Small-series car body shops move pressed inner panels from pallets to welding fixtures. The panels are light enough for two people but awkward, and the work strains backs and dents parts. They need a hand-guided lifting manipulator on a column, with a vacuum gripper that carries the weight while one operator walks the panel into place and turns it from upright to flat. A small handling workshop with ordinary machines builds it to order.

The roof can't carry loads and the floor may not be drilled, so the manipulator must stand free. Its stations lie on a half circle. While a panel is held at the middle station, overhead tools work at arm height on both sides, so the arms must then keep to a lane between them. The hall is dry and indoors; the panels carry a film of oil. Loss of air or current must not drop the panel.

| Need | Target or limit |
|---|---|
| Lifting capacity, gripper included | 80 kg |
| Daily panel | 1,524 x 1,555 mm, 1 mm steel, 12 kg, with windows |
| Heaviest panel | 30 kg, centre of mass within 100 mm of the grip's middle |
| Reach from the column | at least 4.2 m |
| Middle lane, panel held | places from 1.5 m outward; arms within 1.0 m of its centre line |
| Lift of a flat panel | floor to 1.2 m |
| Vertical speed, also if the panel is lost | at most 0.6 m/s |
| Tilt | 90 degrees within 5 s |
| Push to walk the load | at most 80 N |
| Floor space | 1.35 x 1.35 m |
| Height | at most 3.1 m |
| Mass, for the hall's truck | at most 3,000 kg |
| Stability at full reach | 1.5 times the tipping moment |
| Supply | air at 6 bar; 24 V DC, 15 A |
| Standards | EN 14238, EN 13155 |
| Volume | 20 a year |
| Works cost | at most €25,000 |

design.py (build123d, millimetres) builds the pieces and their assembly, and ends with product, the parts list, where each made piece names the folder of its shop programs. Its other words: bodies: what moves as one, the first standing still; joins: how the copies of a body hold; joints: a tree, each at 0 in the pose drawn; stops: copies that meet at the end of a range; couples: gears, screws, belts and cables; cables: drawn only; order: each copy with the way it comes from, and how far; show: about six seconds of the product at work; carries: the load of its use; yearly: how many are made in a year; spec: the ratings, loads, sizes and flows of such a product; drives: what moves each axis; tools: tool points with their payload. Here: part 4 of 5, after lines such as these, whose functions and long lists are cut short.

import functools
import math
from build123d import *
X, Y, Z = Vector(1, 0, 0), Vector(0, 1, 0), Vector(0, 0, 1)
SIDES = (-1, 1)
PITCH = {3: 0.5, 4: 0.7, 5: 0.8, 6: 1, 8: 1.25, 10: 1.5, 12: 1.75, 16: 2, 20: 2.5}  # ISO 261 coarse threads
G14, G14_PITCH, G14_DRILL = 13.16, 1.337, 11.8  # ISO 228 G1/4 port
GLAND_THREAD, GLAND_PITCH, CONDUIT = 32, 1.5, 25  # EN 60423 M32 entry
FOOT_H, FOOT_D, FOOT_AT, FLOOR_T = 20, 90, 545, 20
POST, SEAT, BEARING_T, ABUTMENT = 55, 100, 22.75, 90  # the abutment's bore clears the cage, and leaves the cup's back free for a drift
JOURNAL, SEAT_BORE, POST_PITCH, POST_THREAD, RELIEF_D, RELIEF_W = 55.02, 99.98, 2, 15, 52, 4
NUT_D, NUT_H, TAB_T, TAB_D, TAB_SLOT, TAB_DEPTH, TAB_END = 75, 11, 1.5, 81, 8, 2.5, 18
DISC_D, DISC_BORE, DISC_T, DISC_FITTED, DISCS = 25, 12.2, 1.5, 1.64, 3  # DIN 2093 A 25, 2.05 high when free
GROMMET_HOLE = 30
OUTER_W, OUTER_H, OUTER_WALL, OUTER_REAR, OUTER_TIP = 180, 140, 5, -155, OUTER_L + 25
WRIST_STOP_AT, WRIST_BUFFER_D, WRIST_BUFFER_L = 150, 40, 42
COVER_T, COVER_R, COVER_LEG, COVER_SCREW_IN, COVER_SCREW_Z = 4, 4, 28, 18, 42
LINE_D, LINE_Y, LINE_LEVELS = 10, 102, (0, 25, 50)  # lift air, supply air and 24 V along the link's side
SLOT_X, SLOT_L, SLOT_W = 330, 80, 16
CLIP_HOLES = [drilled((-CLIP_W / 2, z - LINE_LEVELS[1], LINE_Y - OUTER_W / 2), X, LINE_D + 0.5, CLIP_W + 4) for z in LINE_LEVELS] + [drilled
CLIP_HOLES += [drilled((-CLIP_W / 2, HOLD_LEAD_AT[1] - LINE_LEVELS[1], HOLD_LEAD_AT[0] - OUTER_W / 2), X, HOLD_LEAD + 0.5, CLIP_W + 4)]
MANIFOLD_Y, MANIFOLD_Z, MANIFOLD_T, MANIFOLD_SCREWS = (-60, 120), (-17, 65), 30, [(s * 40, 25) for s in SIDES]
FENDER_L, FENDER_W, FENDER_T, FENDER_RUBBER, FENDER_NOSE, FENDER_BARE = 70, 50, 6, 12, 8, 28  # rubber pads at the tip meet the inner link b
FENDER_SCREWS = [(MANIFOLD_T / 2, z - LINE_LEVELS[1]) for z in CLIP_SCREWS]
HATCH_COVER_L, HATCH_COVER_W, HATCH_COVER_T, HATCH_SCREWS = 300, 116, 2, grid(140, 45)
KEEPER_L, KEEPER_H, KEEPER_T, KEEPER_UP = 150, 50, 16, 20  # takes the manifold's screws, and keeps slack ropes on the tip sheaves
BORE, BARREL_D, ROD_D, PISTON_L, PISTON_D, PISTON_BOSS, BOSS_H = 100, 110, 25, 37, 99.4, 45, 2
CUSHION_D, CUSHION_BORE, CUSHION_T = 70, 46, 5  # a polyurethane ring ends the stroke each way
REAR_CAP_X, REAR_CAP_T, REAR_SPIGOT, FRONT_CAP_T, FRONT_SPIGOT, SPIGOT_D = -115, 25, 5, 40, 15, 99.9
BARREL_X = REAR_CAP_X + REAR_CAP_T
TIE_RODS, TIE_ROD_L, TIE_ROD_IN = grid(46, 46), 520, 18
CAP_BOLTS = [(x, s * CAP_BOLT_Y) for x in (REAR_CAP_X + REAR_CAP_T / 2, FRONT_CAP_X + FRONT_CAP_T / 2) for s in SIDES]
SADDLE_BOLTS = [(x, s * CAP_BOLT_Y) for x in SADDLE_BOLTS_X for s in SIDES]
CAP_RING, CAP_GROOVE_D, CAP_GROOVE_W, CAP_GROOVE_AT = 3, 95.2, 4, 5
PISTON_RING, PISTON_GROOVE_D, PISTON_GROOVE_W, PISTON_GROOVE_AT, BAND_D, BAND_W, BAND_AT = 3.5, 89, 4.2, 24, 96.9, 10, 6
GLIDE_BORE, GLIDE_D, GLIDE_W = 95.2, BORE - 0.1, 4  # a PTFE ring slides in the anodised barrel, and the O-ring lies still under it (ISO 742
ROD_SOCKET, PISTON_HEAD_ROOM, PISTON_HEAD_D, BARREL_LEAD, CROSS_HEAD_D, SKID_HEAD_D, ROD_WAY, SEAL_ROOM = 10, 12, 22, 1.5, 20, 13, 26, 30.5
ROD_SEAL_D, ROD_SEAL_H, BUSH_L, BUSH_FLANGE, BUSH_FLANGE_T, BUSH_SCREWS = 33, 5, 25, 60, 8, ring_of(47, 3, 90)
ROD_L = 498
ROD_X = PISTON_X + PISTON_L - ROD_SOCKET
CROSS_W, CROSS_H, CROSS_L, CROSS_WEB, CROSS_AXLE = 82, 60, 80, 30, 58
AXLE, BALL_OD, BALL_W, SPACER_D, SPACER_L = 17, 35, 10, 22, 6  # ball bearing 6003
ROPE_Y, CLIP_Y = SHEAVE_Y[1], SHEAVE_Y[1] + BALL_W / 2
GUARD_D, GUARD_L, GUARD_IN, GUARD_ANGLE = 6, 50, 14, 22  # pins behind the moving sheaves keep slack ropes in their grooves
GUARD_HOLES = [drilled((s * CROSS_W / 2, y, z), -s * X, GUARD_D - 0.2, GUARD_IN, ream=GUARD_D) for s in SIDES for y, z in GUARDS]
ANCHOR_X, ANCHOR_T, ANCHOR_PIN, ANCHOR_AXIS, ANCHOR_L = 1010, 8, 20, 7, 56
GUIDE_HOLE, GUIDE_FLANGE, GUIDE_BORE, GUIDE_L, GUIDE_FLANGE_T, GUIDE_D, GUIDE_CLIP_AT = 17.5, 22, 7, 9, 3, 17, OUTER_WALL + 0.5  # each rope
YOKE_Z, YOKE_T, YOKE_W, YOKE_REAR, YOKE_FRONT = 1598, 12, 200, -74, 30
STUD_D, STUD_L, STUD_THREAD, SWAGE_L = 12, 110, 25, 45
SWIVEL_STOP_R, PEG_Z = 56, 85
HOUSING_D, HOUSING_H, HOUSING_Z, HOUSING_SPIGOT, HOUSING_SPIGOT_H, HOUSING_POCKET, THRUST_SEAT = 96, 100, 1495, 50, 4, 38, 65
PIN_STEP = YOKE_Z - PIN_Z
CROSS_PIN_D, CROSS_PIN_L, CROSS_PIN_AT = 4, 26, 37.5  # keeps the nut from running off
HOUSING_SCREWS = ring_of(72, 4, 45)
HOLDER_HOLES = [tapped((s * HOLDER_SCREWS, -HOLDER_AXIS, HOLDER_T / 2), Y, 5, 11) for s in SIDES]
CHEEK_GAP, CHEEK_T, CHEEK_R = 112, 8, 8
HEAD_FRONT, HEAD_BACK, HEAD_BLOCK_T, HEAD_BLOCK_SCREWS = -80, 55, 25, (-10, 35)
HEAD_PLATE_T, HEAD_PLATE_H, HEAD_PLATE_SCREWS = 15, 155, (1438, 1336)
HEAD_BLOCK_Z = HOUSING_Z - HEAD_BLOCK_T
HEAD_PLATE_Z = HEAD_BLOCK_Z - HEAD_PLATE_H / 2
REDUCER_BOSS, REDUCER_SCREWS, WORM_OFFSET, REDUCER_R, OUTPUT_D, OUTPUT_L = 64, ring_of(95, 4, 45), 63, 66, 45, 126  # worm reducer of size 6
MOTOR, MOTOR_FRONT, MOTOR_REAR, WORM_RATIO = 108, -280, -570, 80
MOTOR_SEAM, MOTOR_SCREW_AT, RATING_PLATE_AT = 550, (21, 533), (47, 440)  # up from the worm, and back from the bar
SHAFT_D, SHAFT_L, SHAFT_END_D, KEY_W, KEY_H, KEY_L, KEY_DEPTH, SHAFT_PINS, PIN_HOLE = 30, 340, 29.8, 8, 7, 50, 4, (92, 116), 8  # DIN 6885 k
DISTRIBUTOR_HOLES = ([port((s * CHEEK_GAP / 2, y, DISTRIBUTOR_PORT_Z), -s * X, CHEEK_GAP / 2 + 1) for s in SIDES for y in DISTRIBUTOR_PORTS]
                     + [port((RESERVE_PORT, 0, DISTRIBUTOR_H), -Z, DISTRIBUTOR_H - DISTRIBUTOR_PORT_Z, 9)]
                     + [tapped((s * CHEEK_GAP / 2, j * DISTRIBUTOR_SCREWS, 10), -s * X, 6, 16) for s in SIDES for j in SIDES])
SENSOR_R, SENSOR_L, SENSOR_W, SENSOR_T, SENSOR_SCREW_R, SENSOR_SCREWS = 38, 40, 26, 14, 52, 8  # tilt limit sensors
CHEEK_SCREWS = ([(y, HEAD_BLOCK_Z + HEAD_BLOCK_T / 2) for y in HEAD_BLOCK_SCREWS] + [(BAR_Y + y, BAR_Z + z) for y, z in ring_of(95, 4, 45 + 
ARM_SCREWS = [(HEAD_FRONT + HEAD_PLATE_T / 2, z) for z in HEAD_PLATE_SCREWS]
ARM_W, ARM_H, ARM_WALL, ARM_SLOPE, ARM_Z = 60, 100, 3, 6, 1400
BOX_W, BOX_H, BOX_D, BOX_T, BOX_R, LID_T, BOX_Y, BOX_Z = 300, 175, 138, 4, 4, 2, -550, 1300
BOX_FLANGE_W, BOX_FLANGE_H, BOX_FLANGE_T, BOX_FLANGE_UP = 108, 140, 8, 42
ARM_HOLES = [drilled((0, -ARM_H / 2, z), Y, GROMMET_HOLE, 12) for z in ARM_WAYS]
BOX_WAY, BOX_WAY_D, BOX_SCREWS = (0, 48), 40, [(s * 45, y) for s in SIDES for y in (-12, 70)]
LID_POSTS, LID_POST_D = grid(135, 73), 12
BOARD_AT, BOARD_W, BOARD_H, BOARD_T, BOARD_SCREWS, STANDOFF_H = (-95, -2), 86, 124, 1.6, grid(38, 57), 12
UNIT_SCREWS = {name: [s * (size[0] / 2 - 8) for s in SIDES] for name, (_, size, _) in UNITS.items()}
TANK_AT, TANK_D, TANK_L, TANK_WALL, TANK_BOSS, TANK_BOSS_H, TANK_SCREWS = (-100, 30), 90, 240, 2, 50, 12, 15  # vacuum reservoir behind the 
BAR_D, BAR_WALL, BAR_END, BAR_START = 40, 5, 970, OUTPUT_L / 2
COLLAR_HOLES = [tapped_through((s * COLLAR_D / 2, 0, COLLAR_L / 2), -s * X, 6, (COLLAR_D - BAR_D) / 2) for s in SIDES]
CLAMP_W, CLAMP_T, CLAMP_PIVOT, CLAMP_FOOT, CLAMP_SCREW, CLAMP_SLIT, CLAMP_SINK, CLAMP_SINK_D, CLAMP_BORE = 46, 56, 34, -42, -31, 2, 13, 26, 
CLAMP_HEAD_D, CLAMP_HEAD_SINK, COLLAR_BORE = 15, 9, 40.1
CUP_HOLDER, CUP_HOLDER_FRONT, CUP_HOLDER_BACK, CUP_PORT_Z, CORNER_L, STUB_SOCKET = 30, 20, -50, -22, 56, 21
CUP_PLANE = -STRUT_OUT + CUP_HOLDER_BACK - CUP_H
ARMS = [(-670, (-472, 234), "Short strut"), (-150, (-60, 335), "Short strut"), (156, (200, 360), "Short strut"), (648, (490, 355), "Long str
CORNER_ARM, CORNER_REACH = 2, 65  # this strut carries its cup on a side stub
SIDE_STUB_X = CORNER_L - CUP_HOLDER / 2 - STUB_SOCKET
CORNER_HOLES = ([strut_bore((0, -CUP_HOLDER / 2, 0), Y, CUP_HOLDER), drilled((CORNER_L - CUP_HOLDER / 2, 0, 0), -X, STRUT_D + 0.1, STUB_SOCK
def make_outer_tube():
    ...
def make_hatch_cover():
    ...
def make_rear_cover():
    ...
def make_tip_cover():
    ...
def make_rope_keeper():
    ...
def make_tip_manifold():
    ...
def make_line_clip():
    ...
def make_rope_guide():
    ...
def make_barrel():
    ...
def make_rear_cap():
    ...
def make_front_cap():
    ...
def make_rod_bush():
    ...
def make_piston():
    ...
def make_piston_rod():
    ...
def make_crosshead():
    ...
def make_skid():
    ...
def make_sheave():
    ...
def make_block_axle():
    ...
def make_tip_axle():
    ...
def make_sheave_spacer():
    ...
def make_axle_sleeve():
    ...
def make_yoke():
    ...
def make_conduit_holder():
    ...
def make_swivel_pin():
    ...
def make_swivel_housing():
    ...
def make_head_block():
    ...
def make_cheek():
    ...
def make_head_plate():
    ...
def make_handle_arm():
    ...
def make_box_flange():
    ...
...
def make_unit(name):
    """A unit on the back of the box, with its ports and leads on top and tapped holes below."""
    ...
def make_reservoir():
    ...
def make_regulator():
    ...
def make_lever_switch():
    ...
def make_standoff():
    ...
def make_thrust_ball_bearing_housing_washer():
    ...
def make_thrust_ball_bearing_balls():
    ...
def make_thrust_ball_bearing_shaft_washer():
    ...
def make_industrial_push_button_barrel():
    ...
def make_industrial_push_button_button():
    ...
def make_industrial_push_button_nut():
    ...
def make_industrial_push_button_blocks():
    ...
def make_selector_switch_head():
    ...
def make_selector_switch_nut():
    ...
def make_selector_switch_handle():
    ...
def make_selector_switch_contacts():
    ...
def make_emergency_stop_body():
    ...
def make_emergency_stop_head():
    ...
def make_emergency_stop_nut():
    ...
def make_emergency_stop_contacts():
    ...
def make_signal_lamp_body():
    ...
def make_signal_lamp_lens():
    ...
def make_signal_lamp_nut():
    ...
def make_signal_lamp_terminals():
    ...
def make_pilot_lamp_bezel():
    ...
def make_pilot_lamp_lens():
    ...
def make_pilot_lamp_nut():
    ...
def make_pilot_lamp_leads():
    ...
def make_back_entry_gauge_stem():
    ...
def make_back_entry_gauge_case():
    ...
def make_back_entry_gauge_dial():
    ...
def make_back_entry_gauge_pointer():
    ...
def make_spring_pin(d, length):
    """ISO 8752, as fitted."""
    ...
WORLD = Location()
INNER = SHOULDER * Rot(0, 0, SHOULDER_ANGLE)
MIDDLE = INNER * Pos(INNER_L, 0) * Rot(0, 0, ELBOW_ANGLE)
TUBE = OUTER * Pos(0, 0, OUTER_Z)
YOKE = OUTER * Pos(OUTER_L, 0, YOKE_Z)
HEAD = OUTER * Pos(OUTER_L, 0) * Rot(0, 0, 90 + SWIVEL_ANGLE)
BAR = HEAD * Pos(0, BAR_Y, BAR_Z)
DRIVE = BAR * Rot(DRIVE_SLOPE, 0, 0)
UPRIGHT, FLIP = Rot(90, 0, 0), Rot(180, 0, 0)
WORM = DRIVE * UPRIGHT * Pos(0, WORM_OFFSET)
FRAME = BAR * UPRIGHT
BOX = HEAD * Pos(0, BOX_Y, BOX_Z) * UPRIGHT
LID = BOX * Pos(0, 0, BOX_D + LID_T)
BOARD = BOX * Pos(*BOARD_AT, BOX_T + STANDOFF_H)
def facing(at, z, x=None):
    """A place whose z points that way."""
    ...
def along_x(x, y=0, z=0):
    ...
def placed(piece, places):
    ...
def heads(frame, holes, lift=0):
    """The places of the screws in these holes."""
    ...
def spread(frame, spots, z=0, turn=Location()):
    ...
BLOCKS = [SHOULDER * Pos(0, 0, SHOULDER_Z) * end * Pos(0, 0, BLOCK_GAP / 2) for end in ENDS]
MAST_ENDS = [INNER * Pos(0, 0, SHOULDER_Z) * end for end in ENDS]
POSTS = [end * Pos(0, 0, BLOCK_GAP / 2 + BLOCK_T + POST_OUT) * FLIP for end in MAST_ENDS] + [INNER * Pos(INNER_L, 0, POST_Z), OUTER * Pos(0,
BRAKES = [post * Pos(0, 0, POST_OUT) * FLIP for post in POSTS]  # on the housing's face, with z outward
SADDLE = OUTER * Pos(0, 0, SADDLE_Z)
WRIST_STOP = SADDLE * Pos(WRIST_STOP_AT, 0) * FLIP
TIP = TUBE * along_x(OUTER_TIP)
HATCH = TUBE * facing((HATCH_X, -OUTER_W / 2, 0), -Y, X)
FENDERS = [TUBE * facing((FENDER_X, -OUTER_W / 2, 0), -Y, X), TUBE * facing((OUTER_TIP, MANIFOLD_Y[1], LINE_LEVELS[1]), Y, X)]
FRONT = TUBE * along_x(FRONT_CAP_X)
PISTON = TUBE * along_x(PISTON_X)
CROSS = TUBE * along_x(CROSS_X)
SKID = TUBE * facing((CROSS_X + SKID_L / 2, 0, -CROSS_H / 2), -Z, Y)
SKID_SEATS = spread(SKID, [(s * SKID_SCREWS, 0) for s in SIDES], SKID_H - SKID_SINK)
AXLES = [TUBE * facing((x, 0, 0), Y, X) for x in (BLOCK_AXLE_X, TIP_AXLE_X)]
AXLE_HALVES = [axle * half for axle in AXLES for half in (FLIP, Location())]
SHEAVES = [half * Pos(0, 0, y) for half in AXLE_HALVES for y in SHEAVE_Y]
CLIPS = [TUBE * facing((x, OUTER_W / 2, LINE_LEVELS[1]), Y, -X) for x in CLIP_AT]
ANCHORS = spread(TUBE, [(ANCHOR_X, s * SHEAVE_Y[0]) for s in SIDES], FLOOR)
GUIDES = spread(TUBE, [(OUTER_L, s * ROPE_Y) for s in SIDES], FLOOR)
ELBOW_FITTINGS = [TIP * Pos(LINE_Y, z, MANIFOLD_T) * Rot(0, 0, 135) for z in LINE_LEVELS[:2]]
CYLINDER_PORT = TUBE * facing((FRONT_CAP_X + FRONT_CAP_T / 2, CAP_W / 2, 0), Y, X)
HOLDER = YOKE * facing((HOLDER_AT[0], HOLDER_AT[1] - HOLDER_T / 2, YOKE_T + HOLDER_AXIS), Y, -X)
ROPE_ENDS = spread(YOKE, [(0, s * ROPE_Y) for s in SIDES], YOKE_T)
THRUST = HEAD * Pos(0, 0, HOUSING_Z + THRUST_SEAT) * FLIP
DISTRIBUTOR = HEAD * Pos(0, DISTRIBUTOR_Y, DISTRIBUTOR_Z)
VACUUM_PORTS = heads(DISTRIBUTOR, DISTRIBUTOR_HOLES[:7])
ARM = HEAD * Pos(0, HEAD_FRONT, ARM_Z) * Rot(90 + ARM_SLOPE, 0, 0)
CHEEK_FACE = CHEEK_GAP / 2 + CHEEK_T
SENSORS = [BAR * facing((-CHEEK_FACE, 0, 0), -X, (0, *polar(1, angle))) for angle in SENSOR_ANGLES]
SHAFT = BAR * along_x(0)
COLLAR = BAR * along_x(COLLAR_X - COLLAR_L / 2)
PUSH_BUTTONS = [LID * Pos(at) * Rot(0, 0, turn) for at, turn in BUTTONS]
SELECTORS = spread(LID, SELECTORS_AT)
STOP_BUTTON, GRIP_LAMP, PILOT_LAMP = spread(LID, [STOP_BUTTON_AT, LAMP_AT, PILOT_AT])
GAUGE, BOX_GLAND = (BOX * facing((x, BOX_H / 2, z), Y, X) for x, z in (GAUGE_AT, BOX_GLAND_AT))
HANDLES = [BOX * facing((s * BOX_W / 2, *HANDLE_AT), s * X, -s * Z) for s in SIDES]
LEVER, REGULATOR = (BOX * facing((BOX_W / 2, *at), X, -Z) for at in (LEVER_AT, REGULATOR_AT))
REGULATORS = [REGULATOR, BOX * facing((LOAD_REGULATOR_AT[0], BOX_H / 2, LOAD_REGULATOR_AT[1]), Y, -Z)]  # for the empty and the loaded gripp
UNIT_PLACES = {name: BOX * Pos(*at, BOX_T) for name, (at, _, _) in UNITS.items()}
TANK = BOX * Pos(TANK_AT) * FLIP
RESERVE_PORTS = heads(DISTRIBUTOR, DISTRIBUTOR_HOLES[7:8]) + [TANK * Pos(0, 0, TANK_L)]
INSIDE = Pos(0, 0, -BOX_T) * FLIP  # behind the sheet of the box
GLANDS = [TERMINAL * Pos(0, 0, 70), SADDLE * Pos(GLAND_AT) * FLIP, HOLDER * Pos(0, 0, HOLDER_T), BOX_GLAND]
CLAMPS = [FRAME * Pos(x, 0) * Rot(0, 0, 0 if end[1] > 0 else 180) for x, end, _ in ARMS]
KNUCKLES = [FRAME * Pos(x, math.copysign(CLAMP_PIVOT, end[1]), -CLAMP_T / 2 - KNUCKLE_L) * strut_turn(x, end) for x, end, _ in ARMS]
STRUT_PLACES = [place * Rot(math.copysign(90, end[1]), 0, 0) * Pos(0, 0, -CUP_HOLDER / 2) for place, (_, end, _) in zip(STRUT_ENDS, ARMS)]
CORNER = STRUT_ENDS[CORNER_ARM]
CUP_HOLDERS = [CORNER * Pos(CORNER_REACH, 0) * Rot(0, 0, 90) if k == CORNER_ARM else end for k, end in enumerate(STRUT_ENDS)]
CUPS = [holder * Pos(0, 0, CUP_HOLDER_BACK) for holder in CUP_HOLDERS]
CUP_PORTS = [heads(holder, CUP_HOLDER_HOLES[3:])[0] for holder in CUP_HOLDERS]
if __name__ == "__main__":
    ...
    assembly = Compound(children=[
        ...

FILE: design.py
        WRIST_STOP * Pos(0, 0, WRIST_BUFFER_L) * make_ring(17, 30, 3),  # Buffer washer-1
        WRIST_STOP * Pos(0, 0, WRIST_BUFFER_L + 3) * make_cap_screw(16, 60),  # Buffer screw-1
        TUBE * make_outer_tube(),  # Outer tube-1
        *placed(make_hexagon_bolt(10, 35), spread(SADDLE, CAP_BOLTS, 0, FLIP)),  # Cap bolt
        *placed(make_cap_screw(5, 20), spread(SADDLE, SADDLE_BOLTS, 0, FLIP)),  # Saddle screw
        TUBE * Rot(0, 0, 180) * along_x(-OUTER_REAR) * make_rear_cover(),  # Rear cover-1
        TIP * make_tip_cover(),  # Tip cover-1
        *placed(make_button_screw(4, 10), [TUBE * facing((x, s * OUTER_W / 2, j * COVER_SCREW_Z), s * Y) for x in (OUTER_REAR + COVER_SCREW_IN, OUTER_TIP - COVER_SCREW_IN) for s in SIDES for j in SIDES]),  # Cover screw
        TIP * Pos(0, KEEPER_UP, -COVER_T - KEEPER_T) * make_rope_keeper(),  # Rope keeper-1
        TIP * make_tip_manifold(),  # Tip manifold-1
        *placed(make_cap_screw(6, 45), spread(TIP, MANIFOLD_SCREWS, MANIFOLD_T)),  # Manifold screw
        *placed(make_slot_grommet(), [TUBE * facing((SLOT_X, OUTER_W / 2, z), -Y, X) for z in LINE_LEVELS[1:]]),  # Slot grommet
        *placed(make_line_clip(), CLIPS),  # Line clip
        *placed(make_cap_screw(5, 30), [screw for clip in CLIPS for screw in heads(clip, CLIP_HOLES[3:5])]),  # Clip screw
        *placed(make_fitting(), spread(TIP, [(LINE_Y, z) for z in LINE_LEVELS[:2]], 0, FLIP) + VACUUM_PORTS + CUP_PORTS + RESERVE_PORTS),  # Hose fitting
        *placed(make_elbow_fitting(8), ELBOW_FITTINGS),  # Coil elbow
        CYLINDER_PORT * make_holding_valve(),  # Holding valve-1
        *placed(make_gland(), GLANDS),  # Conduit gland
        *placed(make_rope_guide(), GUIDES),  # Rope guide
        *placed(make_rope_eye(), ANCHORS),  # Rope eye
        *placed(make_button_screw(10, 45), [anchor * Pos(0, 0, ANCHOR_T) for anchor in ANCHORS]),  # Anchor screw
        *placed(make_nut(10, True), [anchor * Pos(0, 0, -OUTER_WALL) * FLIP for anchor in ANCHORS]),  # Anchor nut
        HATCH * make_hatch_cover(),  # Hatch cover-1
        *placed(make_button_screw(5, 8), spread(HATCH, HATCH_SCREWS, HATCH_COVER_T)),  # Hatch screw
        *placed(make_fender_plate(), FENDERS),  # Tip buffer plate
        *placed(make_fender_rubber(), FENDERS),  # Tip buffer
        *placed(make_button_screw(6, 16), [screw for fender in FENDERS for screw in spread(fender, FENDER_SCREWS, FENDER_T)]),  # Tip buffer screw
        TUBE * along_x(REAR_CAP_X) * make_rear_cap(),  # Rear cap-1
        TUBE * along_x(BARREL_X) * make_barrel(),  # Barrel-1
        FRONT * make_front_cap(),  # Front cap-1
        FRONT * Pos(0, 0, -CAP_GROOVE_AT - CAP_GROOVE_W / 2) * make_o_ring(BORE - 2 * CAP_RING + 0.6, CAP_RING),  # Cap seal-1
        FRONT * Pos(0, 0, FRONT_CAP_T - SEAL_ROOM) * make_lip_seal(ROD_D, ROD_SEAL_D, ROD_SEAL_H, 0),  # Rod seal-1
        FRONT * Pos(0, 0, FRONT_CAP_T) * make_rod_bush(),  # Rod bush-1
        *placed(make_cap_screw(5, 20), spread(FRONT, BUSH_SCREWS, FRONT_CAP_T + BUSH_FLANGE_T)),  # Bush screw
        *placed(shank(10, TIE_ROD_L), spread(FRONT, TIE_RODS, TIE_ROD_IN)),  # Tie rod
        *placed(make_nut(10), spread(TUBE * along_x(REAR_CAP_X), TIE_RODS, 0, FLIP)),  # Tie rod nut
        PISTON * make_piston(),  # Piston-1
        PISTON * Pos(0, 0, PISTON_GROOVE_AT + PISTON_GROOVE_W / 2) * make_o_ring((PISTON_GROOVE_D + GLIDE_BORE) / 2 - PISTON_RING, PISTON_RING),  # Piston O-ring-1
        PISTON * Pos(0, 0, PISTON_GROOVE_AT + (PISTON_GROOVE_W - GLIDE_W) / 2) * make_ring(GLIDE_BORE, GLIDE_D, GLIDE_W),  # Piston seal-1
        *placed(make_ring(CUSHION_BORE, CUSHION_D, CUSHION_T), [TUBE * along_x(BARREL_X + REAR_SPIGOT), PISTON * Pos(0, 0, PISTON_L - BOSS_H)]),  # End cushion
        PISTON * Pos(0, 0, BAND_AT + 0.15) * make_guide_band(),  # Guide band-1
        PISTON * Pos(0, 0, PISTON_HEAD_ROOM) * FLIP * make_ring(12.2, 18, 1.5),  # Sealing ring-1
        PISTON * Pos(0, 0, PISTON_HEAD_ROOM - 1.5) * FLIP * make_cap_screw(12, 45),  # Rod screw-1
        TUBE * along_x(ROD_X) * make_piston_rod(),  # Piston rod-1
        CROSS * make_crosshead(),  # Crosshead-1
        CROSS * Pos(0, 0, CROSS_WEB) * make_cap_screw(12, 45),  # Rod screw-2
        *placed(make_dowel(GUARD_D, GUARD_L), heads(CROSS, GUARD_HOLES, 0.5 - GUARD_IN)),  # Guard pin
        SKID * make_skid(),  # Skid-1
        *placed(make_ring(6.4, 12, 1.6), SKID_SEATS),  # Skid washer
        *placed(make_cap_screw(6, 35), [seat * Pos(0, 0, 1.6) for seat in SKID_SEATS]),  # Skid screw
        AXLES[0] * make_block_axle(),  # Block axle-1
        AXLES[1] * make_tip_axle(),  # Tip axle-1
        AXLES[1] * make_axle_sleeve(),  # Axle sleeve-1
        *placed(make_button_screw(8, 20), [half * Pos(0, 0, OUTER_W / 2) for half in AXLE_HALVES[2:]]),  # Axle screw
        *placed(make_sheave(), SHEAVES),  # Sheave
        *placed(make_ring(AXLE, 22.8, BALL_W), [sheave * Pos(0, 0, -BALL_W / 2) for sheave in SHEAVES]),  # Sheave bearing inner ring
        *placed(make_ring(23, BALL_OD, BALL_W), [sheave * Pos(0, 0, -BALL_W / 2) for sheave in SHEAVES]),  # Sheave bearing outer ring
        *placed(make_sheave_spacer(), [sheave * Pos(0, 0, -(BALL_W + SPACER_L) / 2) for sheave in SHEAVES]),  # Sheave spacer
        *placed(make_circlip(), [half * Pos(0, 0, CLIP_Y) for half in AXLE_HALVES] + [guide * Pos(0, 0, -GUIDE_CLIP_AT) * Rot(0, 0, 90) * FLIP for guide in GUIDES]),  # Circlip
        YOKE * make_yoke(),  # Yoke-1
        *placed(make_rope_stud(), ROPE_ENDS),  # Rope stud
        *placed(make_nut(8, True), [end * Pos(0, 0, -YOKE_T) * FLIP for end in ROPE_ENDS]),  # Stud nut
        HOLDER * make_conduit_holder(),  # Conduit holder-1
        *placed(make_cap_screw(5, 20), heads(HOLDER, HOLDER_HOLES, YOKE_T)),  # Holder screw
        YOKE * Pos(-SWIVEL_STOP_R, 0, YOKE_T) * make_hexagon_bolt(12, 35),  # Stop screw-1
        YOKE * Pos(0, 0, -PIN_STEP) * make_swivel_pin(),  # Swivel pin-1
        YOKE * Pos(0, 0, YOKE_T) * make_ring(17, 30, 3),  # Swivel washer-1
        YOKE * Pos(0, 0, YOKE_T + 3) * make_nut(16, True),  # Swivel nut-1
        YOKE * along_x(CROSS_PIN_L / 2, 0, CROSS_PIN_AT) * make_spring_pin(CROSS_PIN_D, CROSS_PIN_L),  # Cross pin-1
        THRUST * make_thrust_ball_bearing_shaft_washer(),  # Thrust shaft washer-1
        THRUST * make_thrust_ball_bearing_balls(),  # Thrust balls-1
        THRUST * make_thrust_ball_bearing_housing_washer(),  # Thrust housing washer-1
        HEAD * Pos(0, 0, HOUSING_Z) * make_swivel_housing(),  # Swivel housing-1
        HEAD * Pos(0, 0, HOUSING_Z + HOUSING_H) * make_swivel_bush(),  # Swivel bush-1
        HEAD * Pos(0, -HOUSING_D / 2, HOUSING_Z + PEG_Z) * UPRIGHT * make_cap_screw(10, 16),  # Swivel peg-1
        HEAD * Pos(0, 0, HEAD_BLOCK_Z) * make_head_block(),  # Head block-1
        *placed(make_cap_screw(8, 40), spread(HEAD, HOUSING_SCREWS, HEAD_BLOCK_Z, FLIP)),  # Housing screw
        *placed(make_cheek(), [BAR * along_x(x) for x in (-CHEEK_FACE, CHEEK_GAP / 2)]),  # Cheek
        *placed(make_button_screw(8, 20), [HEAD * facing((s * CHEEK_FACE, y, z), s * X) for s in SIDES for y, z in CHEEK_SCREWS + ARM_SCREWS]),  # Cheek screw
        DISTRIBUTOR * make_distributor(),  # Distributor-1
        *placed(make_button_screw(6, 20), heads(DISTRIBUTOR, DISTRIBUTOR_HOLES[8:], CHEEK_T)),  # Distributor screw
        DRIVE * make_reducer_case(),  # Tilt reducer case-1
        SHAFT * make_reducer_output(),  # Tilt reducer output-1
        WORM * make_reducer_worm(),  # Tilt reducer worm-1
        WORM * make_motor_case(),  # Tilt motor case-1
        WORM * make_motor_rotor(),  # Tilt motor rotor-1
        WORM * facing((MOTOR / 2, *RATING_PLATE_AT), X, Z) * make_rating_plate(),  # Tilt motor plate-1
        *placed(make_button_screw(6, 10), [WORM * facing((s * MOTOR / 2, *MOTOR_SCREW_AT), s * X) for s in SIDES]),  # Motor screw
        *placed(make_limit_sensor(), SENSORS),  # Limit sensor
        *placed(make_cap_screw(3, 20), [sensor * Pos(SENSOR_SCREW_R, s * SENSOR_SCREWS, SENSOR_T) for sensor in SENSORS for s in SIDES]),  # Sensor screw
        HEAD * Pos(0, HEAD_FRONT + HEAD_PLATE_T, HEAD_PLATE_Z) * UPRIGHT * make_head_plate(),  # Head plate-1
        ARM * make_handle_arm(),  # Handle arm-1
        *placed(make_grommet(GROMMET_HOLE, ARM_WALL), heads(ARM, ARM_HOLES, -ARM_WALL)),  # Arm grommet
        BOX * Pos(0, BOX_FLANGE_UP, -BOX_FLANGE_T) * make_box_flange(),  # Box flange-1
        BOX * make_control_box(),  # Control box-1
        *placed(make_button_screw(6, 12), spread(BOX, BOX_SCREWS, BOX_T)),  # Box screw
        BOX * Pos(*BOX_WAY, -BOX_FLANGE_T) * make_grommet(BOX_WAY_D, BOX_FLANGE_T + BOX_T),  # Box grommet-1
        LID * Pos(0, 0, -LID_T) * make_box_lid(),  # Box lid-1
        *placed(make_lid_post(), spread(BOX, LID_POSTS, BOX_T)),  # Lid post
        *placed(make_button_screw(5, 12), spread(BOX, LID_POSTS, 0, FLIP) + spread(LID, LID_POSTS)),  # Lid screw
        *placed(make_handle(), HANDLES),  # Handle
        *placed(make_cap_screw(10, 25), [handle * INSIDE for handle in HANDLES]),  # Handle screw
        LEVER * make_lever_switch(),  # Enabling lever-1
        LEVER * INSIDE * make_panel_nut(12, 15, 3),  # Lever nut-1
        *placed(make_regulator(), REGULATORS),  # Balance regulator
        *placed(make_panel_nut(28, 34, 6), REGULATORS),  # Regulator nut

        BOX_GLAND * INSIDE * make_panel_nut(GLAND_THREAD, 36, 6),  # Gland nut-1
        UNIT_PLACES["Lift valve"] * make_unit("Lift valve"),  # Lift valve-1
        UNIT_PLACES["Ejector"] * make_unit("Ejector"),  # Ejector-1
        UNIT_PLACES["Set-down switch"] * make_unit("Set-down switch"),  # Set-down switch-1
        UNIT_PLACES["Motor controller"] * make_unit("Motor controller"),  # Motor controller-1
        *placed(make_button_screw(4, 12), [unit * Pos(x, 0) * INSIDE for name, unit in UNIT_PLACES.items() for x in UNIT_SCREWS[name]]),  # Unit screw
        TANK * make_reservoir(),  # Vacuum reservoir-1
        *placed(make_button_screw(6, 12), [TANK * Pos(s * TANK_SCREWS, 0) * INSIDE for s in SIDES]),  # Reservoir screw
        BOARD * make_relay_board(),  # Relay board-1
        *placed(make_standoff(), spread(BOARD, BOARD_SCREWS, -STANDOFF_H)),  # Standoff
        *placed(make_button_screw(3, 8), spread(BOARD, BOARD_SCREWS, -STANDOFF_H, INSIDE) + spread(BOARD, BOARD_SCREWS, BOARD_T)),  # Board screw
        GAUGE * make_back_entry_gauge_stem(),  # Gauge stem-1
        GAUGE * make_back_entry_gauge_case(),  # Gauge case-1
        GAUGE * make_back_entry_gauge_dial(),  # Gauge dial-1
        GAUGE * make_back_entry_gauge_pointer(),  # Gauge pointer-1
        GAUGE * INSIDE * make_gauge_socket(),  # Gauge socket-1
        *placed(make_industrial_push_button_barrel(), PUSH_BUTTONS),  # Button barrel
        PUSH_BUTTONS[0] * make_industrial_push_button_button(),  # Red button-1
        *placed(make_industrial_push_button_button(), PUSH_BUTTONS[1::2]),  # Green button
        PUSH_BUTTONS[2] * make_industrial_push_button_button(),  # White button-1
        *placed(make_industrial_push_button_nut(), PUSH_BUTTONS),  # Button nut
        *placed(make_industrial_push_button_blocks(), PUSH_BUTTONS),  # Button contact
        *placed(make_selector_switch_head(), SELECTORS),  # Selector head
        *placed(make_selector_switch_handle(), SELECTORS),  # Selector handle
        *placed(make_selector_switch_nut(), SELECTORS),  # Selector nut
        *placed(make_selector_switch_contacts(), SELECTORS),  # Selector contacts
        STOP_BUTTON * make_emergency_stop_body(),  # Emergency stop body-1
        STOP_BUTTON * make_emergency_stop_head(),  # Emergency stop head-1
        STOP_BUTTON * make_emergency_stop_nut(),  # Emergency stop nut-1
        STOP_BUTTON * make_emergency_stop_contacts(),  # Emergency stop contacts-1
        GRIP_LAMP * make_signal_lamp_body(),  # Grip lamp body-1
        GRIP_LAMP * make_signal_lamp_lens(),  # Grip lamp lens-1
        GRIP_LAMP * make_signal_lamp_nut(),  # Grip lamp nut-1
        GRIP_LAMP * make_signal_lamp_terminals(),  # Grip lamp terminals-1
        PILOT_LAMP * make_pilot_lamp_bezel(),  # Pilot lamp bezel-1
        PILOT_LAMP * make_pilot_lamp_lens(),  # Pilot lamp lens-1
        PILOT_LAMP * make_pilot_lamp_nut(),  # Pilot lamp nut-1
        PILOT_LAMP * make_pilot_lamp_leads(),  # Pilot lamp leads-1
        SHAFT * make_tilt_shaft(),  # Tilt shaft-1
        SHAFT * facing((SHAFT_D / 2 - KEY_DEPTH, 0, 0), X, Z) * make_key(),  # Key-1
        *placed(make_bar_half(), [BAR * Rot(0, 0, turn) * along_x(BAR_START) for turn in (180, 0)]),  # Bar half
        *placed(make_tube_plug(), [BAR * Rot(0, 0, turn) * along_x(BAR_END) for turn in (180, 0)]),  # Bar plug
        *placed(make_spring_pin(PIN_HOLE, BAR_D), [BAR * Pos(s * x, 0, BAR_D / 2) for s in SIDES for x in SHAFT_PINS]),  # Spring pin
        COLLAR * make_limit_collar(),  # Limit collar-1
        heads(COLLAR, COLLAR_HOLES)[0] * make_cap_screw(6, 8),  # Target screw-1
        heads(COLLAR, COLLAR_HOLES)[1] * make_set_screw(6, 10),  # Collar screw-1
        *placed(make_bar_clamp(), CLAMPS),  # Bar clamp
        *placed(make_cap_screw(8, 40), [clamp * Pos(0, CLAMP_SCREW, CLAMP_T / 2 - CLAMP_HEAD_SINK) for clamp in CLAMPS]),  # Clamp screw
        *placed(make_ring(13, 24, 2.5), [clamp * Pos(0, CLAMP_PIVOT, CLAMP_T / 2 - CLAMP_SINK) for clamp in CLAMPS]),  # Pivot washer
        *placed(make_cap_screw(12, 70), [clamp * Pos(0, CLAMP_PIVOT, CLAMP_T / 2 - CLAMP_SINK + 2.5) for clamp in CLAMPS]),  # Pivot screw
        *placed(make_knuckle(), KNUCKLES),  # Knuckle
        *placed(make_short_strut(), STRUT_PLACES[:3]),  # Short strut
        *placed(make_long_strut(), STRUT_PLACES[3:]),  # Long strut
        CORNER * make_corner_block(),  # Corner block-1
        CORNER * along_x(SIDE_STUB_X) * make_side_stub(),  # Side stub-1
        *placed(make_cup_holder(), CUP_HOLDERS),  # Cup holder
        *placed(make_set_screw(8, 10), [knuckle * FLIP for knuckle in KNUCKLES] + [holder * Pos(0, 0, CUP_HOLDER_FRONT) for holder in CUP_HOLDERS] + heads(CORNER, CORNER_HOLES[2:])),  # Strut screw
        *placed(make_cup_back(), CUPS),  # Cup back
        *placed(make_cup(), CUPS),  # Suction cup
        FRAME * Pos(0, 0, CUP_PLANE) * make_panel(),  # Body panel-1
    ])


# ======== The product
S235, S355, C45, CRMO, ALU, POM = "mild steel S235", "structural steel S355", "steel C45", "alloy steel 42CrMo4", "aluminium 6061-T6", "acetal (POM)"
BLUE, GREY, BLACK, CREAM, ZINC, BRIGHT = "#5b82b5 paint", "#7d8a8c paint", "#1b1a20 paint", "#f1f0e6 paint", "zinc steel", "aluminium"
MADE = {(S235, BLUE): ["Base floor", "Base wall", "Ballast slab", "Top slab", "Rear cover", "Tip cover", "Hatch cover"],
        (S235, GREY): ["Base deck"],
        (S355, BLUE): ["Foot plate", "Column tube", "Foot rib", "Column cap", "Block pad", "Stop bar", "Duct lug", "Mast", "Mast plate", "Shoulder stub", "Inner beam", "Beam cap", "Gusset", "Elbow sleeve", "Post cap", "Middle beam", "Pivot hub", "Saddle", "Outer tube"],
        (S235, "#a5abc4 paint"): ["Duct"],
        (S235, BLACK): ["Hose hanger"],
        ("aluminium 5052-H32", CREAM): ["Control box"],
        ("steel DC01", CREAM): ["Box lid"],
        (S355, ZINC): ["Bearing block", "Brake cap", "Bumper plate"],
        (CRMO, "steel"): ["Elbow post", "Wrist post", "Swivel pin"],
        (C45, "steel"): ["Tilt shaft", "Block axle", "Tip axle"],
        ("hardened shaft steel", "chrome"): ["Piston rod"],
        ("phosphor bronze", "bronze"): ["Rod bush"],
        ("aluminium 7075-T6", BRIGHT): ["Sheave", "Yoke"],
        (ALU, BRIGHT): ["Barrel", "Rear cap", "Front cap", "Piston", "Crosshead", "Sheave spacer", "Axle sleeve", "Rope keeper", "Swivel housing", "Distributor", "Lid post", "Bar half", "Limit collar", "Bar clamp", "Knuckle", "Short strut", "Long strut", "Corner block", "Side stub", "Cup holder"],
        (ALU, BLACK): ["Tip manifold", "Conduit holder", "Head block", "Cheek", "Head plate", "Handle arm", "Box flange"],
        (POM, "white plastic"): ["Line clip", "Rope guide", "Skid"],
        (POM, "black plastic"): ["Handle"],
        ("phenolic laminate", "brown plastic"): ["Brake lining"],
        ("FR4", "green plastic"): ["Relay board"]}
# Socket screws are of class 10.9, the others 8.8. Those that go into metal without a lock nut get medium threadlocker.
STANDARD = {"ISO4017 M20x70": ["Foot bolt"], "ISO4017 M10x35": ["Cap bolt"], "ISO7089 M12": ["Bumper washer"], "ISO4762 M12x60": ["Bumper screw"], "ISO7089 M20": ["Foot washer"], "ISO7089 M16": ["Buffer washer", "Swivel washer"], "ISO7089 M6": ["Skid washer"], "ISO4762 M16x60": ["Buffer screw"], "ROD M10x520": ["Tie rod"],
            "ISO4762 M12x45": ["Rod screw"], "ISO4762 M12x40": ["Block screw"], "ISO4762 M10x25": ["Handle screw"], "ISO4017 M12x35": ["Stop screw", "Brake screw"], "ISO4762 M8x40": ["Housing screw", "Clamp screw"],
            "ISO4762 M10x16": ["Swivel peg"], "ISO4762 M6x45": ["Manifold screw"], "ISO4762 M6x35": ["Skid screw"], "ISO4762 M10x30": ["Stub screw"], "ISO4762 M6x8": ["Target screw"], "ISO4762 M5x30": ["Clip screw"],
            "ISO4762 M5x20": ["Bush screw", "Holder screw", "Saddle screw"], "ISO4762 M3x20": ["Sensor screw"], "ISO7380 M10x45": ["Anchor screw"], "ISO7380 M8x20": ["Axle screw", "Cheek screw"],
            "ISO7380 M6x20": ["Distributor screw"], "ISO7380 M6x12": ["Bracket screw", "Box screw", "Reservoir screw"], "ISO7380 M6x16": ["Tip buffer screw"], "ISO7380 M5x8": ["Hatch screw"], "ISO7380 M6x10": ["Duct screw", "Motor screw"], "ISO7380 M4x10": ["Cover screw"], "ISO7380 M5x12": ["Lid screw"], "ISO7380 M4x12": ["Unit screw"],
            "ISO7380 M3x8": ["Board screw"], "ISO10642 M10x30": ["Post screw"], "ISO10642 M10x25": ["Flange screw"], "ISO10642 M6x20": ["Bumper plate screw"], "ISO2338 10x24": ["Brake dowel", "Block dowel"], "ISO2338 6x50": ["Guard pin"], "ISO4026 M8x10": ["Strut screw"],
            "ISO4026 M20x20": ["Lifting plug"], "ISO4026 M6x10": ["Collar screw"], "ISO4032 M10": ["Tie rod nut"], "ISO7040 M16": ["Swivel nut"], "ISO7040 M10": ["Anchor nut", "Buffer nut"], "ISO7040 M8": ["Stud nut"],
            "BEARING 6003": ["Sheave bearing inner ring", "Sheave bearing outer ring"], "ORING 94.6x3": ["Cap seal"], "ORING 88.6x3.5": ["Piston O-ring"]}


def thread(male, d, pitch, start, end):
    """Along z if start and end are numbers."""
    return {"male": male, "d": d, "pitch": pitch, "from": [0, 0, start] if isinstance(start, (int, float)) else list(start), "to": [0, 0, end] if isinstance(end, (int, float)) else list(end)}


def bought(name, material, finish, grams, *threads):
    return {"bought": name, "material": material, "finish": finish, "grams": grams} | ({"threads": list(threads)} if threads else {})


TAPER = "taper roller bearing 30211, 55 x 100 x 22.75"
ROOT_TAPER = "taper roller bearing 32916, 80 x 110 x 20"
FENDER = "rubber stop pad 78 x 50 x 18, vulcanised on a steel plate with two holes"
THRUST_BEARING = "thrust ball bearing 51104, 20 x 35 x 10"
GEAR_MOTOR = "worm gear motor 24 V DC 150 W, rated 100 Nm at 4.2 rpm, 720:1 (planetary stage and self-locking worm reducer), hollow shaft 30"
PUSH_BUTTON = "industrial push button 22 mm, flush, 1 NO, momentary or set to latch"  # only the white one, for float, latches
SELECTOR = "panel selector switch 22 mm, 3 positions, spring return, 2 NO"
E_STOP = "emergency stop button 22 mm, 30 mm head, twist release, 2 NC"
SIGNAL = "signal lamp 22 mm, LED, 24 V AC/DC, green, screw terminals"
PILOT = "panel indicator lamp 12 mm, LED, 24 V DC, white"
VACUUM_GAUGE = "back-entry pressure gauge 63, vacuum -1 to 0 bar, G1/4"
SUCTION_CUP = "vacuum suction cup 125 mm, flat, nitrile, G1/4 male, 400 N"
PORT_THREAD = thread(True, G14, G14_PITCH, 0, -7)
UNIT_THREADS = {name: [thread(False, 4, PITCH[4], (x, 0, 0), (x, 0, 12)) for x in screws] for name, screws in UNIT_SCREWS.items()}
BOUGHT = {
    "Levelling foot": bought("levelling foot 90, M20 x 45, hexagon socket, 20 kN", "steel", ZINC, 690, thread(True, 20, PITCH[20], FOOT_H, FOOT_H + 45)),
    "Air service unit": bought("air service unit G1/4: lockable shut-off valve, 5 um filter and regulator, 10 bar, on a bracket", "aluminium", "grey plastic", 850),
    "Terminal box": bought("terminal box 130 x 72 x 70, IP65, with a fused 24 V 15 A inlet socket and M32 entry", "PC", "grey plastic", 240, thread(False, GLAND_THREAD, GLAND_PITCH, 66, 70)),
    "Wrist buffer": bought("hollow rubber buffer 40 x 42, with a steel sleeve of bore 16.5", "rubber", "black rubber", 70),
    "Shoulder buffer": bought("rubber stop buffer 50 x 40, M10 stud 28 mm", "rubber", "black rubber", 140, thread(True, 10, PITCH[10], 0, -28)),
    "Elbow bumper": bought("hollow rubber buffer 100 x 60, with a steel sleeve 30 x 45 of bore 12.5", "rubber", "black rubber", 720),
    "Disc spring": bought("disc spring 25 x 12.2 x 1.5 to DIN 2093 A, 2930 N when squeezed from 2.05 to 1.64", "spring steel", "blackened steel", 4.4),
    "Shoulder disc spring": bought("disc spring 25 x 12.2 x 1.5 to DIN 2093 A, 1460 N when squeezed from 2.05 to 1.855", "spring steel", "blackened steel", 4.4),
    "Bearing cup": bought(TAPER, "bearing steel 100Cr6", "steel", 231),
    "Bearing cone": bought(TAPER, "bearing steel 100Cr6", "steel", 469),
    "Grease ring": bought("Nilos ring 30211 AV, sheet steel", "steel", ZINC, 14),  # the bearings are packed for life
    "Root bearing cup": bought(ROOT_TAPER, "bearing steel 100Cr6", "steel", 175),
    "Root bearing cone": bought(ROOT_TAPER, "bearing steel 100Cr6", "steel", 375),
    "Root grease ring": bought("Nilos ring 32916 AV, sheet steel", "steel", ZINC, 11),
    "Tab washer": bought("tab washer MB11, DIN 5406", "steel", "steel", 20),
    "Lock nut": bought("slotted lock nut KM11, M55 x 2, DIN 981", "steel", "steel", 160, thread(False, POST, POST_PITCH, 0, NUT_H)),
    "Block seal": bought("shaft seal 70 x 90 x 10, NBR", "rubber NBR", "black rubber", 36),
    "Tip buffer plate": bought(FENDER, "steel", "blackened steel", 162),
    "Tip buffer": bought(FENDER, "rubber", "black rubber", 36),
    "Grommet": bought("rubber grommet for a 30 hole in a 6 wall, bore 26", "rubber", "black rubber", 4),
    "Blind grommet": bought("domed blind rubber grommet for a 30 hole in a 6 wall", "rubber", "black rubber", 18),
    "Arm grommet": bought("rubber grommet for a 30 hole in a 3 wall, bore 26", "rubber", "black rubber", 3),
    "Slot grommet": bought("oval rubber grommet for an 80 x 16 slot in a 5 wall", "rubber", "black rubber", 4),
    "Hose fitting": bought("push-in pneumatic fitting G1/4, 10 mm tube, straight, 10 bar", "brass", "nickel", 24, PORT_THREAD),
    "Coil elbow": bought("push-in swivel elbow G1/4, 8 mm tube, 10 bar", "brass", "nickel", 26, PORT_THREAD),
    "Holding valve": bought("load-holding poppet valve 2/2, closed at rest, 24 V DC 2 W, banjo G1/4, 10 mm tube, with hose-burst insert, 10 bar", "brass", "black plastic", 120, PORT_THREAD),
    "Conduit gland": bought("conduit gland M32 x 1.5 for 25 mm flexible conduit", "PA6", "#3a3a42 plastic", 26, thread(True, GLAND_THREAD, GLAND_PITCH, 0, -10)),
    "Gland nut": bought("gland lock nut M32 x 1.5", "PA6", "black plastic", 3, thread(False, GLAND_THREAD, GLAND_PITCH, 0, 6)),
    "Rope eye": bought("swageless toggle terminal for 4 mm wire rope, eye 10.4, 9 kN", "stainless steel 316", "steel", 56),
    "Rope stud": bought("swage toggle terminal with M8 stud for 4 mm wire rope, 9 kN", "stainless steel 316", "steel", 145, thread(True, 8, PITCH[8], 0, -STUD_THREAD)),
    "Bar plug": bought("ribbed tube plug for a 40 x 5 round tube", "LDPE", "#d5d5d8 plastic", 7),
    "Box grommet": bought("rubber grommet for a 40 hole in a 12 wall, bore 36", "rubber", "black rubber", 6),
    "Rod seal": bought("spring-loaded PTFE rod seal 25 x 33 x 5", "PTFE", "brown plastic", 3),
    "Piston seal": bought("PTFE glide ring for a 100 bore, 95.2 x 100 x 4", "PTFE", "brown plastic", 6),
    "End cushion": bought("polyurethane buffer ring 46 x 70 x 5, 90 Shore A", "TPU", "#c9a23c rubber", 13),
    "Guide band": bought("piston guide band for a 100 bore, 9.7 x 1.55, split", "PTFE", "brown plastic", 10) | {"flexible": True},
    "Sealing ring": bought("copper sealing ring 12 x 18 x 1.5, DIN 7603", "copper", "copper", 2),
    "Circlip": bought("external circlip DIN 471 17 x 1", "spring steel", "blackened steel", 1) | {"flexible": True},
    "Thrust housing washer": bought(THRUST_BEARING, "bearing steel 100Cr6", "steel", 14.4),
    "Thrust balls": bought(THRUST_BEARING, "bearing steel 100Cr6", "steel", 9.8),
    "Thrust shaft washer": bought(THRUST_BEARING, "bearing steel 100Cr6", "steel", 14.8),
    "Swivel bush": bought("flanged composite bush 20 x 23 x 21.5, PTFE lined", "steel", "steel", 19),
    "Tilt reducer case": bought(GEAR_MOTOR, "aluminium", BLACK, 3000, *[thread(False, 8, PITCH[8], (s * CHEEK_GAP / 2, y, z), (s * (CHEEK_GAP / 2 - 16), y, z)) for s in SIDES for y, z in REDUCER_SCREWS]),
    "Tilt reducer output": bought(GEAR_MOTOR, "steel", "steel", 2100),
    "Tilt reducer worm": bought(GEAR_MOTOR, "steel", "steel", 800),
    "Tilt motor case": bought(GEAR_MOTOR, "aluminium", BLACK, 4600, *[thread(False, 6, PITCH[6], (s * MOTOR / 2, *MOTOR_SCREW_AT), (s * (MOTOR / 2 - 12), *MOTOR_SCREW_AT)) for s in SIDES]),
    "Tilt motor rotor": bought(GEAR_MOTOR, "steel", "steel", 1500),
    "Tilt motor plate": bought(GEAR_MOTOR, "aluminium", BRIGHT, 10),
    "Limit sensor": bought("inductive proximity switch 40 x 26 x 14, 24 V DC two-wire, NC, 4 mm", "PBT-GF30", "black plastic", 30),
    "Enabling lever": bought("enabling lever switch M12, 1 NO, 24 V 2 A", "PA6", "black plastic", 22, thread(True, 12, 1, 0, -26)),
    "Lever nut": bought("panel nut M12 x 1", "brass", "nickel", 2, thread(False, 12, 1, 0, 3)),
    "Balance regulator": bought("precision pilot regulator, panel mount M28, 0.1 to 8 bar, 4 mm push-in ports", "aluminium", "black plastic", 170, thread(True, 28, 1.5, -BOX_T, 10)),
    "Regulator nut": bought("panel nut M28 x 1.5", "PA6", "black plastic", 3, thread(False, 28, 1.5, 0, 6)),
    "Lift valve": bought("balancer valve block 24 V DC 4 x 1 W, closed at rest, 8 bar: throttled raise and lower, which override float; float by a 1:1 relieving booster with empty/loaded pilot changeover; inlet check valve", "aluminium", BRIGHT, 320, *UNIT_THREADS["Lift valve"]),
    "Set-down switch": bought("pressure switch 1 to 6 bar, 1 NC, 24 V 2 A, 4 mm push-in port", "PA6-GF30", "black plastic", 45, *UNIT_THREADS["Set-down switch"]),
    "Motor controller": bought("four-quadrant DC motor controller 24 V 15 A, with ramps, adjustable current limit and two direction inputs", "aluminium", "black plastic", 95, *UNIT_THREADS["Motor controller"]),
    "Vacuum reservoir": bought("vacuum reservoir 1.25 l, 90 x 240, G1/4", "aluminium", BRIGHT, 600, thread(False, G14, G14_PITCH, TANK_L, TANK_L - 8),
                               *[thread(False, 6, PITCH[6], (s * TANK_SCREWS, 0, 0), (s * TANK_SCREWS, 0, TANK_BOSS_H)) for s in SIDES]),
    "Ejector": bought("compact vacuum ejector 24 V DC 2 x 1.3 W, self-holding, 85 l/min, with check valve, filter, blow-off and vacuum switch", "PA6-GF30", "grey plastic", 230, *UNIT_THREADS["Ejector"]),
    "Standoff": bought("hexagon standoff M3 x 12, tapped through", "brass", "nickel", 2, thread(False, 3, PITCH[3], 0, STANDOFF_H)),
    "Gauge stem": bought(VACUUM_GAUGE, "brass", "brass", 24, thread(True, G14, G14_PITCH, 0, -11)),
    "Gauge case": bought(VACUUM_GAUGE, "steel", "#34343c paint", 62),
    "Gauge dial": bought(VACUUM_GAUGE, "aluminium", "white paint", 3),
    "Gauge pointer": bought(VACUUM_GAUGE, "aluminium", "black paint", 0.2),
    "Gauge socket": bought("push-in gauge socket G1/4 female, 4 mm tube", "brass", "nickel", 22, thread(False, G14, G14_PITCH, 0, 12)),
    "Button barrel": bought(PUSH_BUTTON, "zinc", "chrome", 22, thread(True, 22, 1.5, -1, -14)),
    "Red button": bought(PUSH_BUTTON, "PC", "#c0283c plastic", 2),
    "Green button": bought(PUSH_BUTTON, "PC", "#3f9a70 plastic", 2),
    "White button": bought(PUSH_BUTTON, "PC", "white plastic", 2),
    "Button nut": bought(PUSH_BUTTON, "PA6", "black plastic", 1.5, thread(False, 22, 1.5, -2, -7)),
    "Button contact": bought(PUSH_BUTTON, "PA6", "grey plastic", 20),
    "Selector head": bought(SELECTOR, "PA6", "black plastic", 8, thread(True, 22, 1.5, -2, -16)),
    "Selector handle": bought(SELECTOR, "PA6", "black plastic", 6),
    "Selector nut": bought(SELECTOR, "PA6", "black plastic", 1.5, thread(False, 22, 1.5, -2, -6.87)),
    "Selector contacts": bought(SELECTOR, "PA6", "grey plastic", 30),
    "Emergency stop body": bought(E_STOP, "PA6", "#c0283c plastic", 12, thread(True, 22, 1.5, -13, -0.5)),
    "Emergency stop head": bought(E_STOP, "PC", "#c0283c plastic", 14),
    "Emergency stop nut": bought(E_STOP, "PA6", "black plastic", 1.5, thread(False, 22, 1.5, -8, -2)),
    "Emergency stop contacts": bought(E_STOP, "PA6", "grey plastic", 28),
    "Grip lamp body": bought(SIGNAL, "PC", "#5fb894 plastic", 14, thread(True, 22, 1.5, 0, -27.3)),
    "Grip lamp lens": bought(SIGNAL, "PC", "#5fb894 plastic", 4),
    "Grip lamp nut": bought(SIGNAL, "PA6", "black plastic", 1.5, thread(False, 22, 1.5, -2, -7)),
    "Grip lamp terminals": bought(SIGNAL, "brass", "nickel", 3),
    "Pilot lamp bezel": bought(PILOT, "brass", "nickel", 9, thread(True, 12, 1, 0, -22)),
    "Pilot lamp lens": bought(PILOT, "PC", "#77777c plastic", 0.3),
    "Pilot lamp nut": bought(PILOT, "brass", "nickel", 1.7, thread(False, 12, 1, -2, -4.5)),
    "Pilot lamp leads": bought(PILOT, "copper", "black plastic", 0.2),
    "Key": bought("parallel key DIN 6885 A 8 x 7 x 50", "steel C45", "steel", 21),
    "Spring pin": bought("slotted spring pin ISO 8752 8 x 40, heavy duty, 42.76 kN", "spring steel", "blackened steel", 9),
    "Cross pin": bought("slotted spring pin ISO 8752 4 x 26, heavy duty, 11.24 kN", "spring steel", "blackened steel", 1.5),
    "Pivot screw": {"bought": "ISO4762 M12x70", "finish": "blackened steel"},
    "Pivot washer": {"bought": "ISO7089 M12", "finish": "blackened steel"},
    "Cup back": bought(SUCTION_CUP, "aluminium", BRIGHT, 40, thread(True, G14, G14_PITCH, 0, 9.5)),
    "Suction cup": bought(SUCTION_CUP, "rubber NBR", "#4a4650 rubber", 110),
    "Body panel": bought("pressed inner body panel, 1 mm steel", "steel DC01", "#e9e8f0 paint", 11700) | {"prop": True}}  # the workpiece
PIECES = ({name: {"folder": name.lower().replace(" ", "_"), "material": material, "finish": finish} for (material, finish), names in MADE.items() for name in names}
          | {name: {"bought": size} | ({"finish": ZINC} if size.startswith("ISO") else {}) for size, names in STANDARD.items() for name in names} | BOUGHT)
for name in ("Shoulder stub", "Elbow post", "Wrist post"):
    PIECES[name]["threads"] = [thread(True, POST, POST_PITCH, 0, POST_THREAD)]
PIECES["Front cap"]["threads"] = [thread(False, 10, PITCH[10], (x, y, 0), (x, y, 22)) for x, y in TIE_RODS]


def n(name, *numbers):
    """These copies of a piece."""
    return [f"{name}-{k}" for k in numbers]


def each(name, count, first=1):
    return n(name, *range(first, first + count))


def one(*names):
    return [f"{name}-1" for name in names]


def spot(frame, *at):
    return [round(v, 3) for v in (frame * Pos(*at)).position]


def way(frame, toward):
    return [round(v, 6) for v in (frame * Pos(Vector(toward).normalized())).position - frame.position]


def put(names, frame=WORLD, toward=Z, travel=60):
    return {"put": [names] if isinstance(names, str) else names, "from": way(frame, toward), "travel": travel}


def put_each(names, places, toward=Z, travel=60):
    return [put(name, place, toward, travel) for name, place in zip(names, places)]


def put_by(names, frame, *moves):
    return {"put": names, "path": [[round(v * Vector(move).length, 3) for v in way(frame, move)] for move in moves]}


def group(name, *steps):
    return {"group": name, "steps": [step for item in steps for step in (item if isinstance(item, list) else [item])]}


def first(*names):
    return {"put": list(names)}


def locked(k):
    """The cone is driven on from the open end by a sleeve, and set by its nut."""
    return [put(f"{name}-{k}", POSTS[k - 1], -Z, 45) for name in ("Bearing cone", "Grease ring", "Tab washer", "Lock nut")]


def rooted(k):
    """On the bench, the large cone goes warm on to its post."""
    return [put(f"{name}-{k}", WORLD, -Z, 160) for name in ("Root grease ring", "Root bearing cone")]


def block(k):
    at = BLOCKS[k - 1]
    return [group(f"block {k}", first(f"Bearing block-{k}"), put(f"Bearing cup-{k}", at, Z, 45), put(f"Block seal-{k}", at, -Z, 20)), put(f"@block {k}", at, Z, 80)]


def brake(k):
    """The cap, with its lining glued on, goes over the dowels; its screw then sets the springs."""
    at = BRAKES[k - 1]
    return [put(each("Brake dowel", 2, 2 * k - 1), at, Z, 20), group(f"brake {k}", first(f"Brake cap-{k}"), put(f"Brake lining-{k}", at, -Z, 10)), put(f"@brake {k}", at, Z, 20),
            *[put(disc, at, Z, 10) for disc in each("Shoulder disc spring" if k < 3 else "Disc spring", DISCS, DISCS * ((k - 1) % 2) + 1)], put(f"Brake screw-{k}", at, Z, 40)]


def sheave(k):
    """Each sheave has its bearing bonded in, and follows its spacer onto the axle."""
    rings = [f"Sheave bearing {ring} ring-{k}" for ring in ("inner", "outer")]
    return [put(f"Sheave spacer-{k}", SHEAVES[k - 1], Z, 50), group(f"sheave {k}", first(f"Sheave-{k}"), put(rings, SHEAVES[k - 1], Z, 20)), put(f"@sheave {k}", SHEAVES[k - 1], Z, 50)]


def sheave_pair(k):
    return [*sheave(2 * k - 1), *sheave(2 * k), put(f"Circlip-{k}", AXLE_HALVES[k - 1], Z, 20)]


def panel_part(place, front, nut, back=()):
    """A unit goes into the lid from the front; its nut and what clips on follow from behind."""
    return [put(front, place, Z, 60), put(nut, place, -Z, 60)] + [put(part, place, -Z, 30) for part in back]


def cup_arm(k):
    """A strut with its cup; the knuckle then screws to its clamp."""
    strut, holder, side = f"Short strut-{k}" if k <= 3 else f"Long strut-{k - 3}", CUP_HOLDERS[k - 1], math.copysign(1, ARMS[k - 1][1][1])
    steps = [first(strut), put(f"Knuckle-{k}", KNUCKLES[k - 1], -side * Y, 130), put(f"Strut screw-{k}", KNUCKLES[k - 1], -Z, 15)]
    if k - 1 == CORNER_ARM:
        steps += [put("Corner block-1", CORNER, Y, 40), put("Side stub-1", CORNER, X, 30), put(n("Strut screw", 13, 14), CORNER, Z, 15), put(f"Cup holder-{k}", CORNER, X, 40)]
    else:
        steps += [put(f"Cup holder-{k}", holder, side * Y, 40)]
    steps += [put(f"Strut screw-{k + 6}", holder, Z, 15), put(f"Hose fitting-{k + 9}", CUP_PORTS[k - 1], Z, 15), put(f"Cup back-{k}", holder, -Z, 15), put(f"Suction cup-{k}", holder, -Z, 15)]
    return [group(f"arm {k}", steps), put(f"@arm {k}", FRAME, -Z, 30), put(f"Pivot washer-{k}", FRAME, Z, 20), put(f"Pivot screw-{k}", FRAME, Z, 75)]


ORDER = [
    group("base", first("Base floor-1"), [put(name) for name in each("Ballast slab", 3) + one("Top slab")], [put(f"Base wall-{k + 1}", Rot(0, 0, 90 * k), -Y) for k in range(4)], put("Base deck-1"), put(each("Levelling foot", 4), WORLD, -Z), put(each("Lifting plug", 4))),
    first("@base"),
    group("column", first("Foot plate-1"), put("Column tube-1"), put(each("Foot rib", 4)), put("Column cap-1"), put(each("Block pad", 2) + one("Stop bar"), WORLD, -Y), put(each("Duct lug", 7), WORLD, -X)),
    put("@column"), put(each("Foot washer", 8)), put(each("Foot bolt", 8), WORLD, Z, 75), put(each("Block dowel", 4), WORLD, -Y, 20),
    put(each("Shoulder buffer", 2), WORLD, -Y), put(each("Buffer nut", 2), WORLD, Y, 20),
    put("Duct-1", WORLD, -X), put(each("Duct screw", 7), WORLD, -Y, 65), put(one("Air service unit", "Terminal box"), WORLD, X), put(each("Bracket screw", 4), WORLD, X), put("Conduit gland-1", WORLD, X),
    group("inner link", first("Mast-1"), put_each(each("Mast plate", 2), MAST_ENDS), put("Inner beam-1", INNER, X), put("Gusset-1", INNER, (1, 0, -1)),
          put("Elbow sleeve-1", INNER, Z, 180), put("Beam cap-1", INNER, X), put("Hose hanger-1", INNER, -Z), put(n("Grommet", 1, 2), INNER, -Z, 15),
          put_each(each("Shoulder stub", 2), MAST_ENDS), put_each([each("Stub screw", 6), each("Stub screw", 6, 7)], MAST_ENDS), block(1), block(2), locked(1), locked(2)),
    put("@inner link", WORLD, -Y, 100), put(each("Block screw", 8), WORLD, -Y, 45), *brake(1), *brake(2),
    group("elbow post", first("Elbow post-1"), rooted(1)),
    group("middle link", first("Middle beam-1"), put("Pivot hub-1", MIDDLE, -X), put("Pivot hub-2", MIDDLE, X), put("Bumper plate-1"), put(each("Bumper plate screw", 2)), put("Elbow bumper-1"), put("Bumper washer-1"), put("Bumper screw-1", WORLD, Z, 80),
          put(n("Grommet", 3, 4) + one("Blind grommet"), MIDDLE, -Z, 15), put(n("Bearing cup", 3, 4), WORLD, -Z), put(each("Root bearing cup", 2)), put("@elbow post", WORLD, Z, 170), locked(3), brake(3)),
    group("piston", first("Piston rod-1"), put("Piston-1", TUBE, -X), put("Sealing ring-1", TUBE, -X, 20), put("Rod screw-1", TUBE, -X), put("End cushion-2", TUBE, X, ROD_L),
          {"put": one("Piston O-ring", "Guide band"), "in_place": "opened"}, {"put": one("Piston seal"), "in_place": "opened"}),  # the band is opened; the rings are stretched over a cone, and a sleeve sizes the PTFE down again
    group("rear cap", first("Rear cap-1"), put("End cushion-1", TUBE, X, 15)),
    group("front cap", first("Front cap-1"), put("Cap seal-1", TUBE, -X, 15), put("Rod seal-1", TUBE, X, 40), put("Rod bush-1", TUBE, X, 40), put(each("Bush screw", 3), TUBE, X, 25)),
    group("balancer", first("Barrel-1"), put("@piston", TUBE, X, 380), put("@front cap", TUBE, X, 250), put("@rear cap", TUBE, -X, 20), put(each("Tie rod", 4), TUBE, -X, 530), put(each("Tie rod nut", 4), TUBE, -X, 20),
          put("Crosshead-1", TUBE, X, 20), put("Rod screw-2", TUBE, X, 100), put(n("Guard pin", 1, 2), TUBE, -Y, 20), put(n("Guard pin", 3, 4), TUBE, Y, 20),
          put("Skid-1", TUBE, -Z, 20), put(each("Skid washer", 2), TUBE, -Z, 20), put(each("Skid screw", 2), TUBE, -Z, 50), put("Block axle-1", TUBE, Y, 130), sheave_pair(1), sheave_pair(2)),
    group("tip sheaves", first("Tip axle-1"), put("Axle sleeve-1", TUBE, Y, 140), sheave_pair(3), sheave_pair(4)),
    group("wrist", first("Saddle-1"), put("Wrist post-1", TUBE, -Z, 20), put(each("Flange screw", 6), TUBE, Z, 30), rooted(2)),
    group("outer link", first("Outer tube-1"), put("@balancer", TUBE, -X, 860), put("@wrist", TUBE, -Z, 20), put(each("Cap bolt", 4) + each("Saddle screw", 4) + ["Wrist buffer-1", "Conduit gland-2"], TUBE, -Z, 40), put("Buffer washer-1", TUBE, -Z), put("Buffer screw-1", TUBE, -Z, 65),
          put("Holding valve-1", TUBE, Y, 20), put_by(each("Rope eye", 2), TUBE, (0, 0, 40), (0, -200, 0)), put_by(each("Anchor screw", 2), TUBE, (0, 0, 70), (0, -200, 0)), put(each("Anchor nut", 2), TUBE, -Z, 40),
          put_by(each("Rope guide", 2), TUBE, (0, 0, GUIDE_L + 2), (50, 0, 0)), put(n("Circlip", 5, 6), TUBE, -Z, 15), put("@tip sheaves", TUBE, X, 130), put("Axle screw-1", TUBE, -Y, 25), put("Axle screw-2", TUBE, Y, 25),
          group("manifold", first("Tip manifold-1"), put(n("Hose fitting", 1, 2) + one("Tip cover"), TUBE, -X, 15), put(each("Coil elbow", 2), TUBE, X, 15), put("Rope keeper-1", TUBE, -X, 30), put(each("Manifold screw", 2), TUBE, X, 50)),
          put("Rear cover-1", TUBE, -X, 40), put("@manifold", TUBE, X, 40), put(n("Cover screw", 1, 2, 5, 6), TUBE, -Y, 15), put(n("Cover screw", 3, 4, 7, 8), TUBE, Y, 15),
          put(each("Slot grommet", 2), TUBE, Y, 15), put(each("Line clip", 2), TUBE, Y), put(each("Clip screw", 4), TUBE, Y, 35),
          put_each([[f"Tip buffer plate-{k}", f"Tip buffer-{k}"] for k in (1, 2)], FENDERS), put_each([n("Tip buffer screw", 1, 2), n("Tip buffer screw", 3, 4)], FENDERS),
          put("Hatch cover-1", HATCH), put(each("Hatch screw", 4), HATCH)),  # the ropes are reeved through the open hatch and tip, with the block run out
    # The outer link lies on its back on the press table, with a flat bolster under the wrist; the middle link goes over its post, and is propped level at the elbow.
    group("fore jib", first("@outer link"), put("@middle link", WORLD, -Z, 180), locked(4), brake(4)),
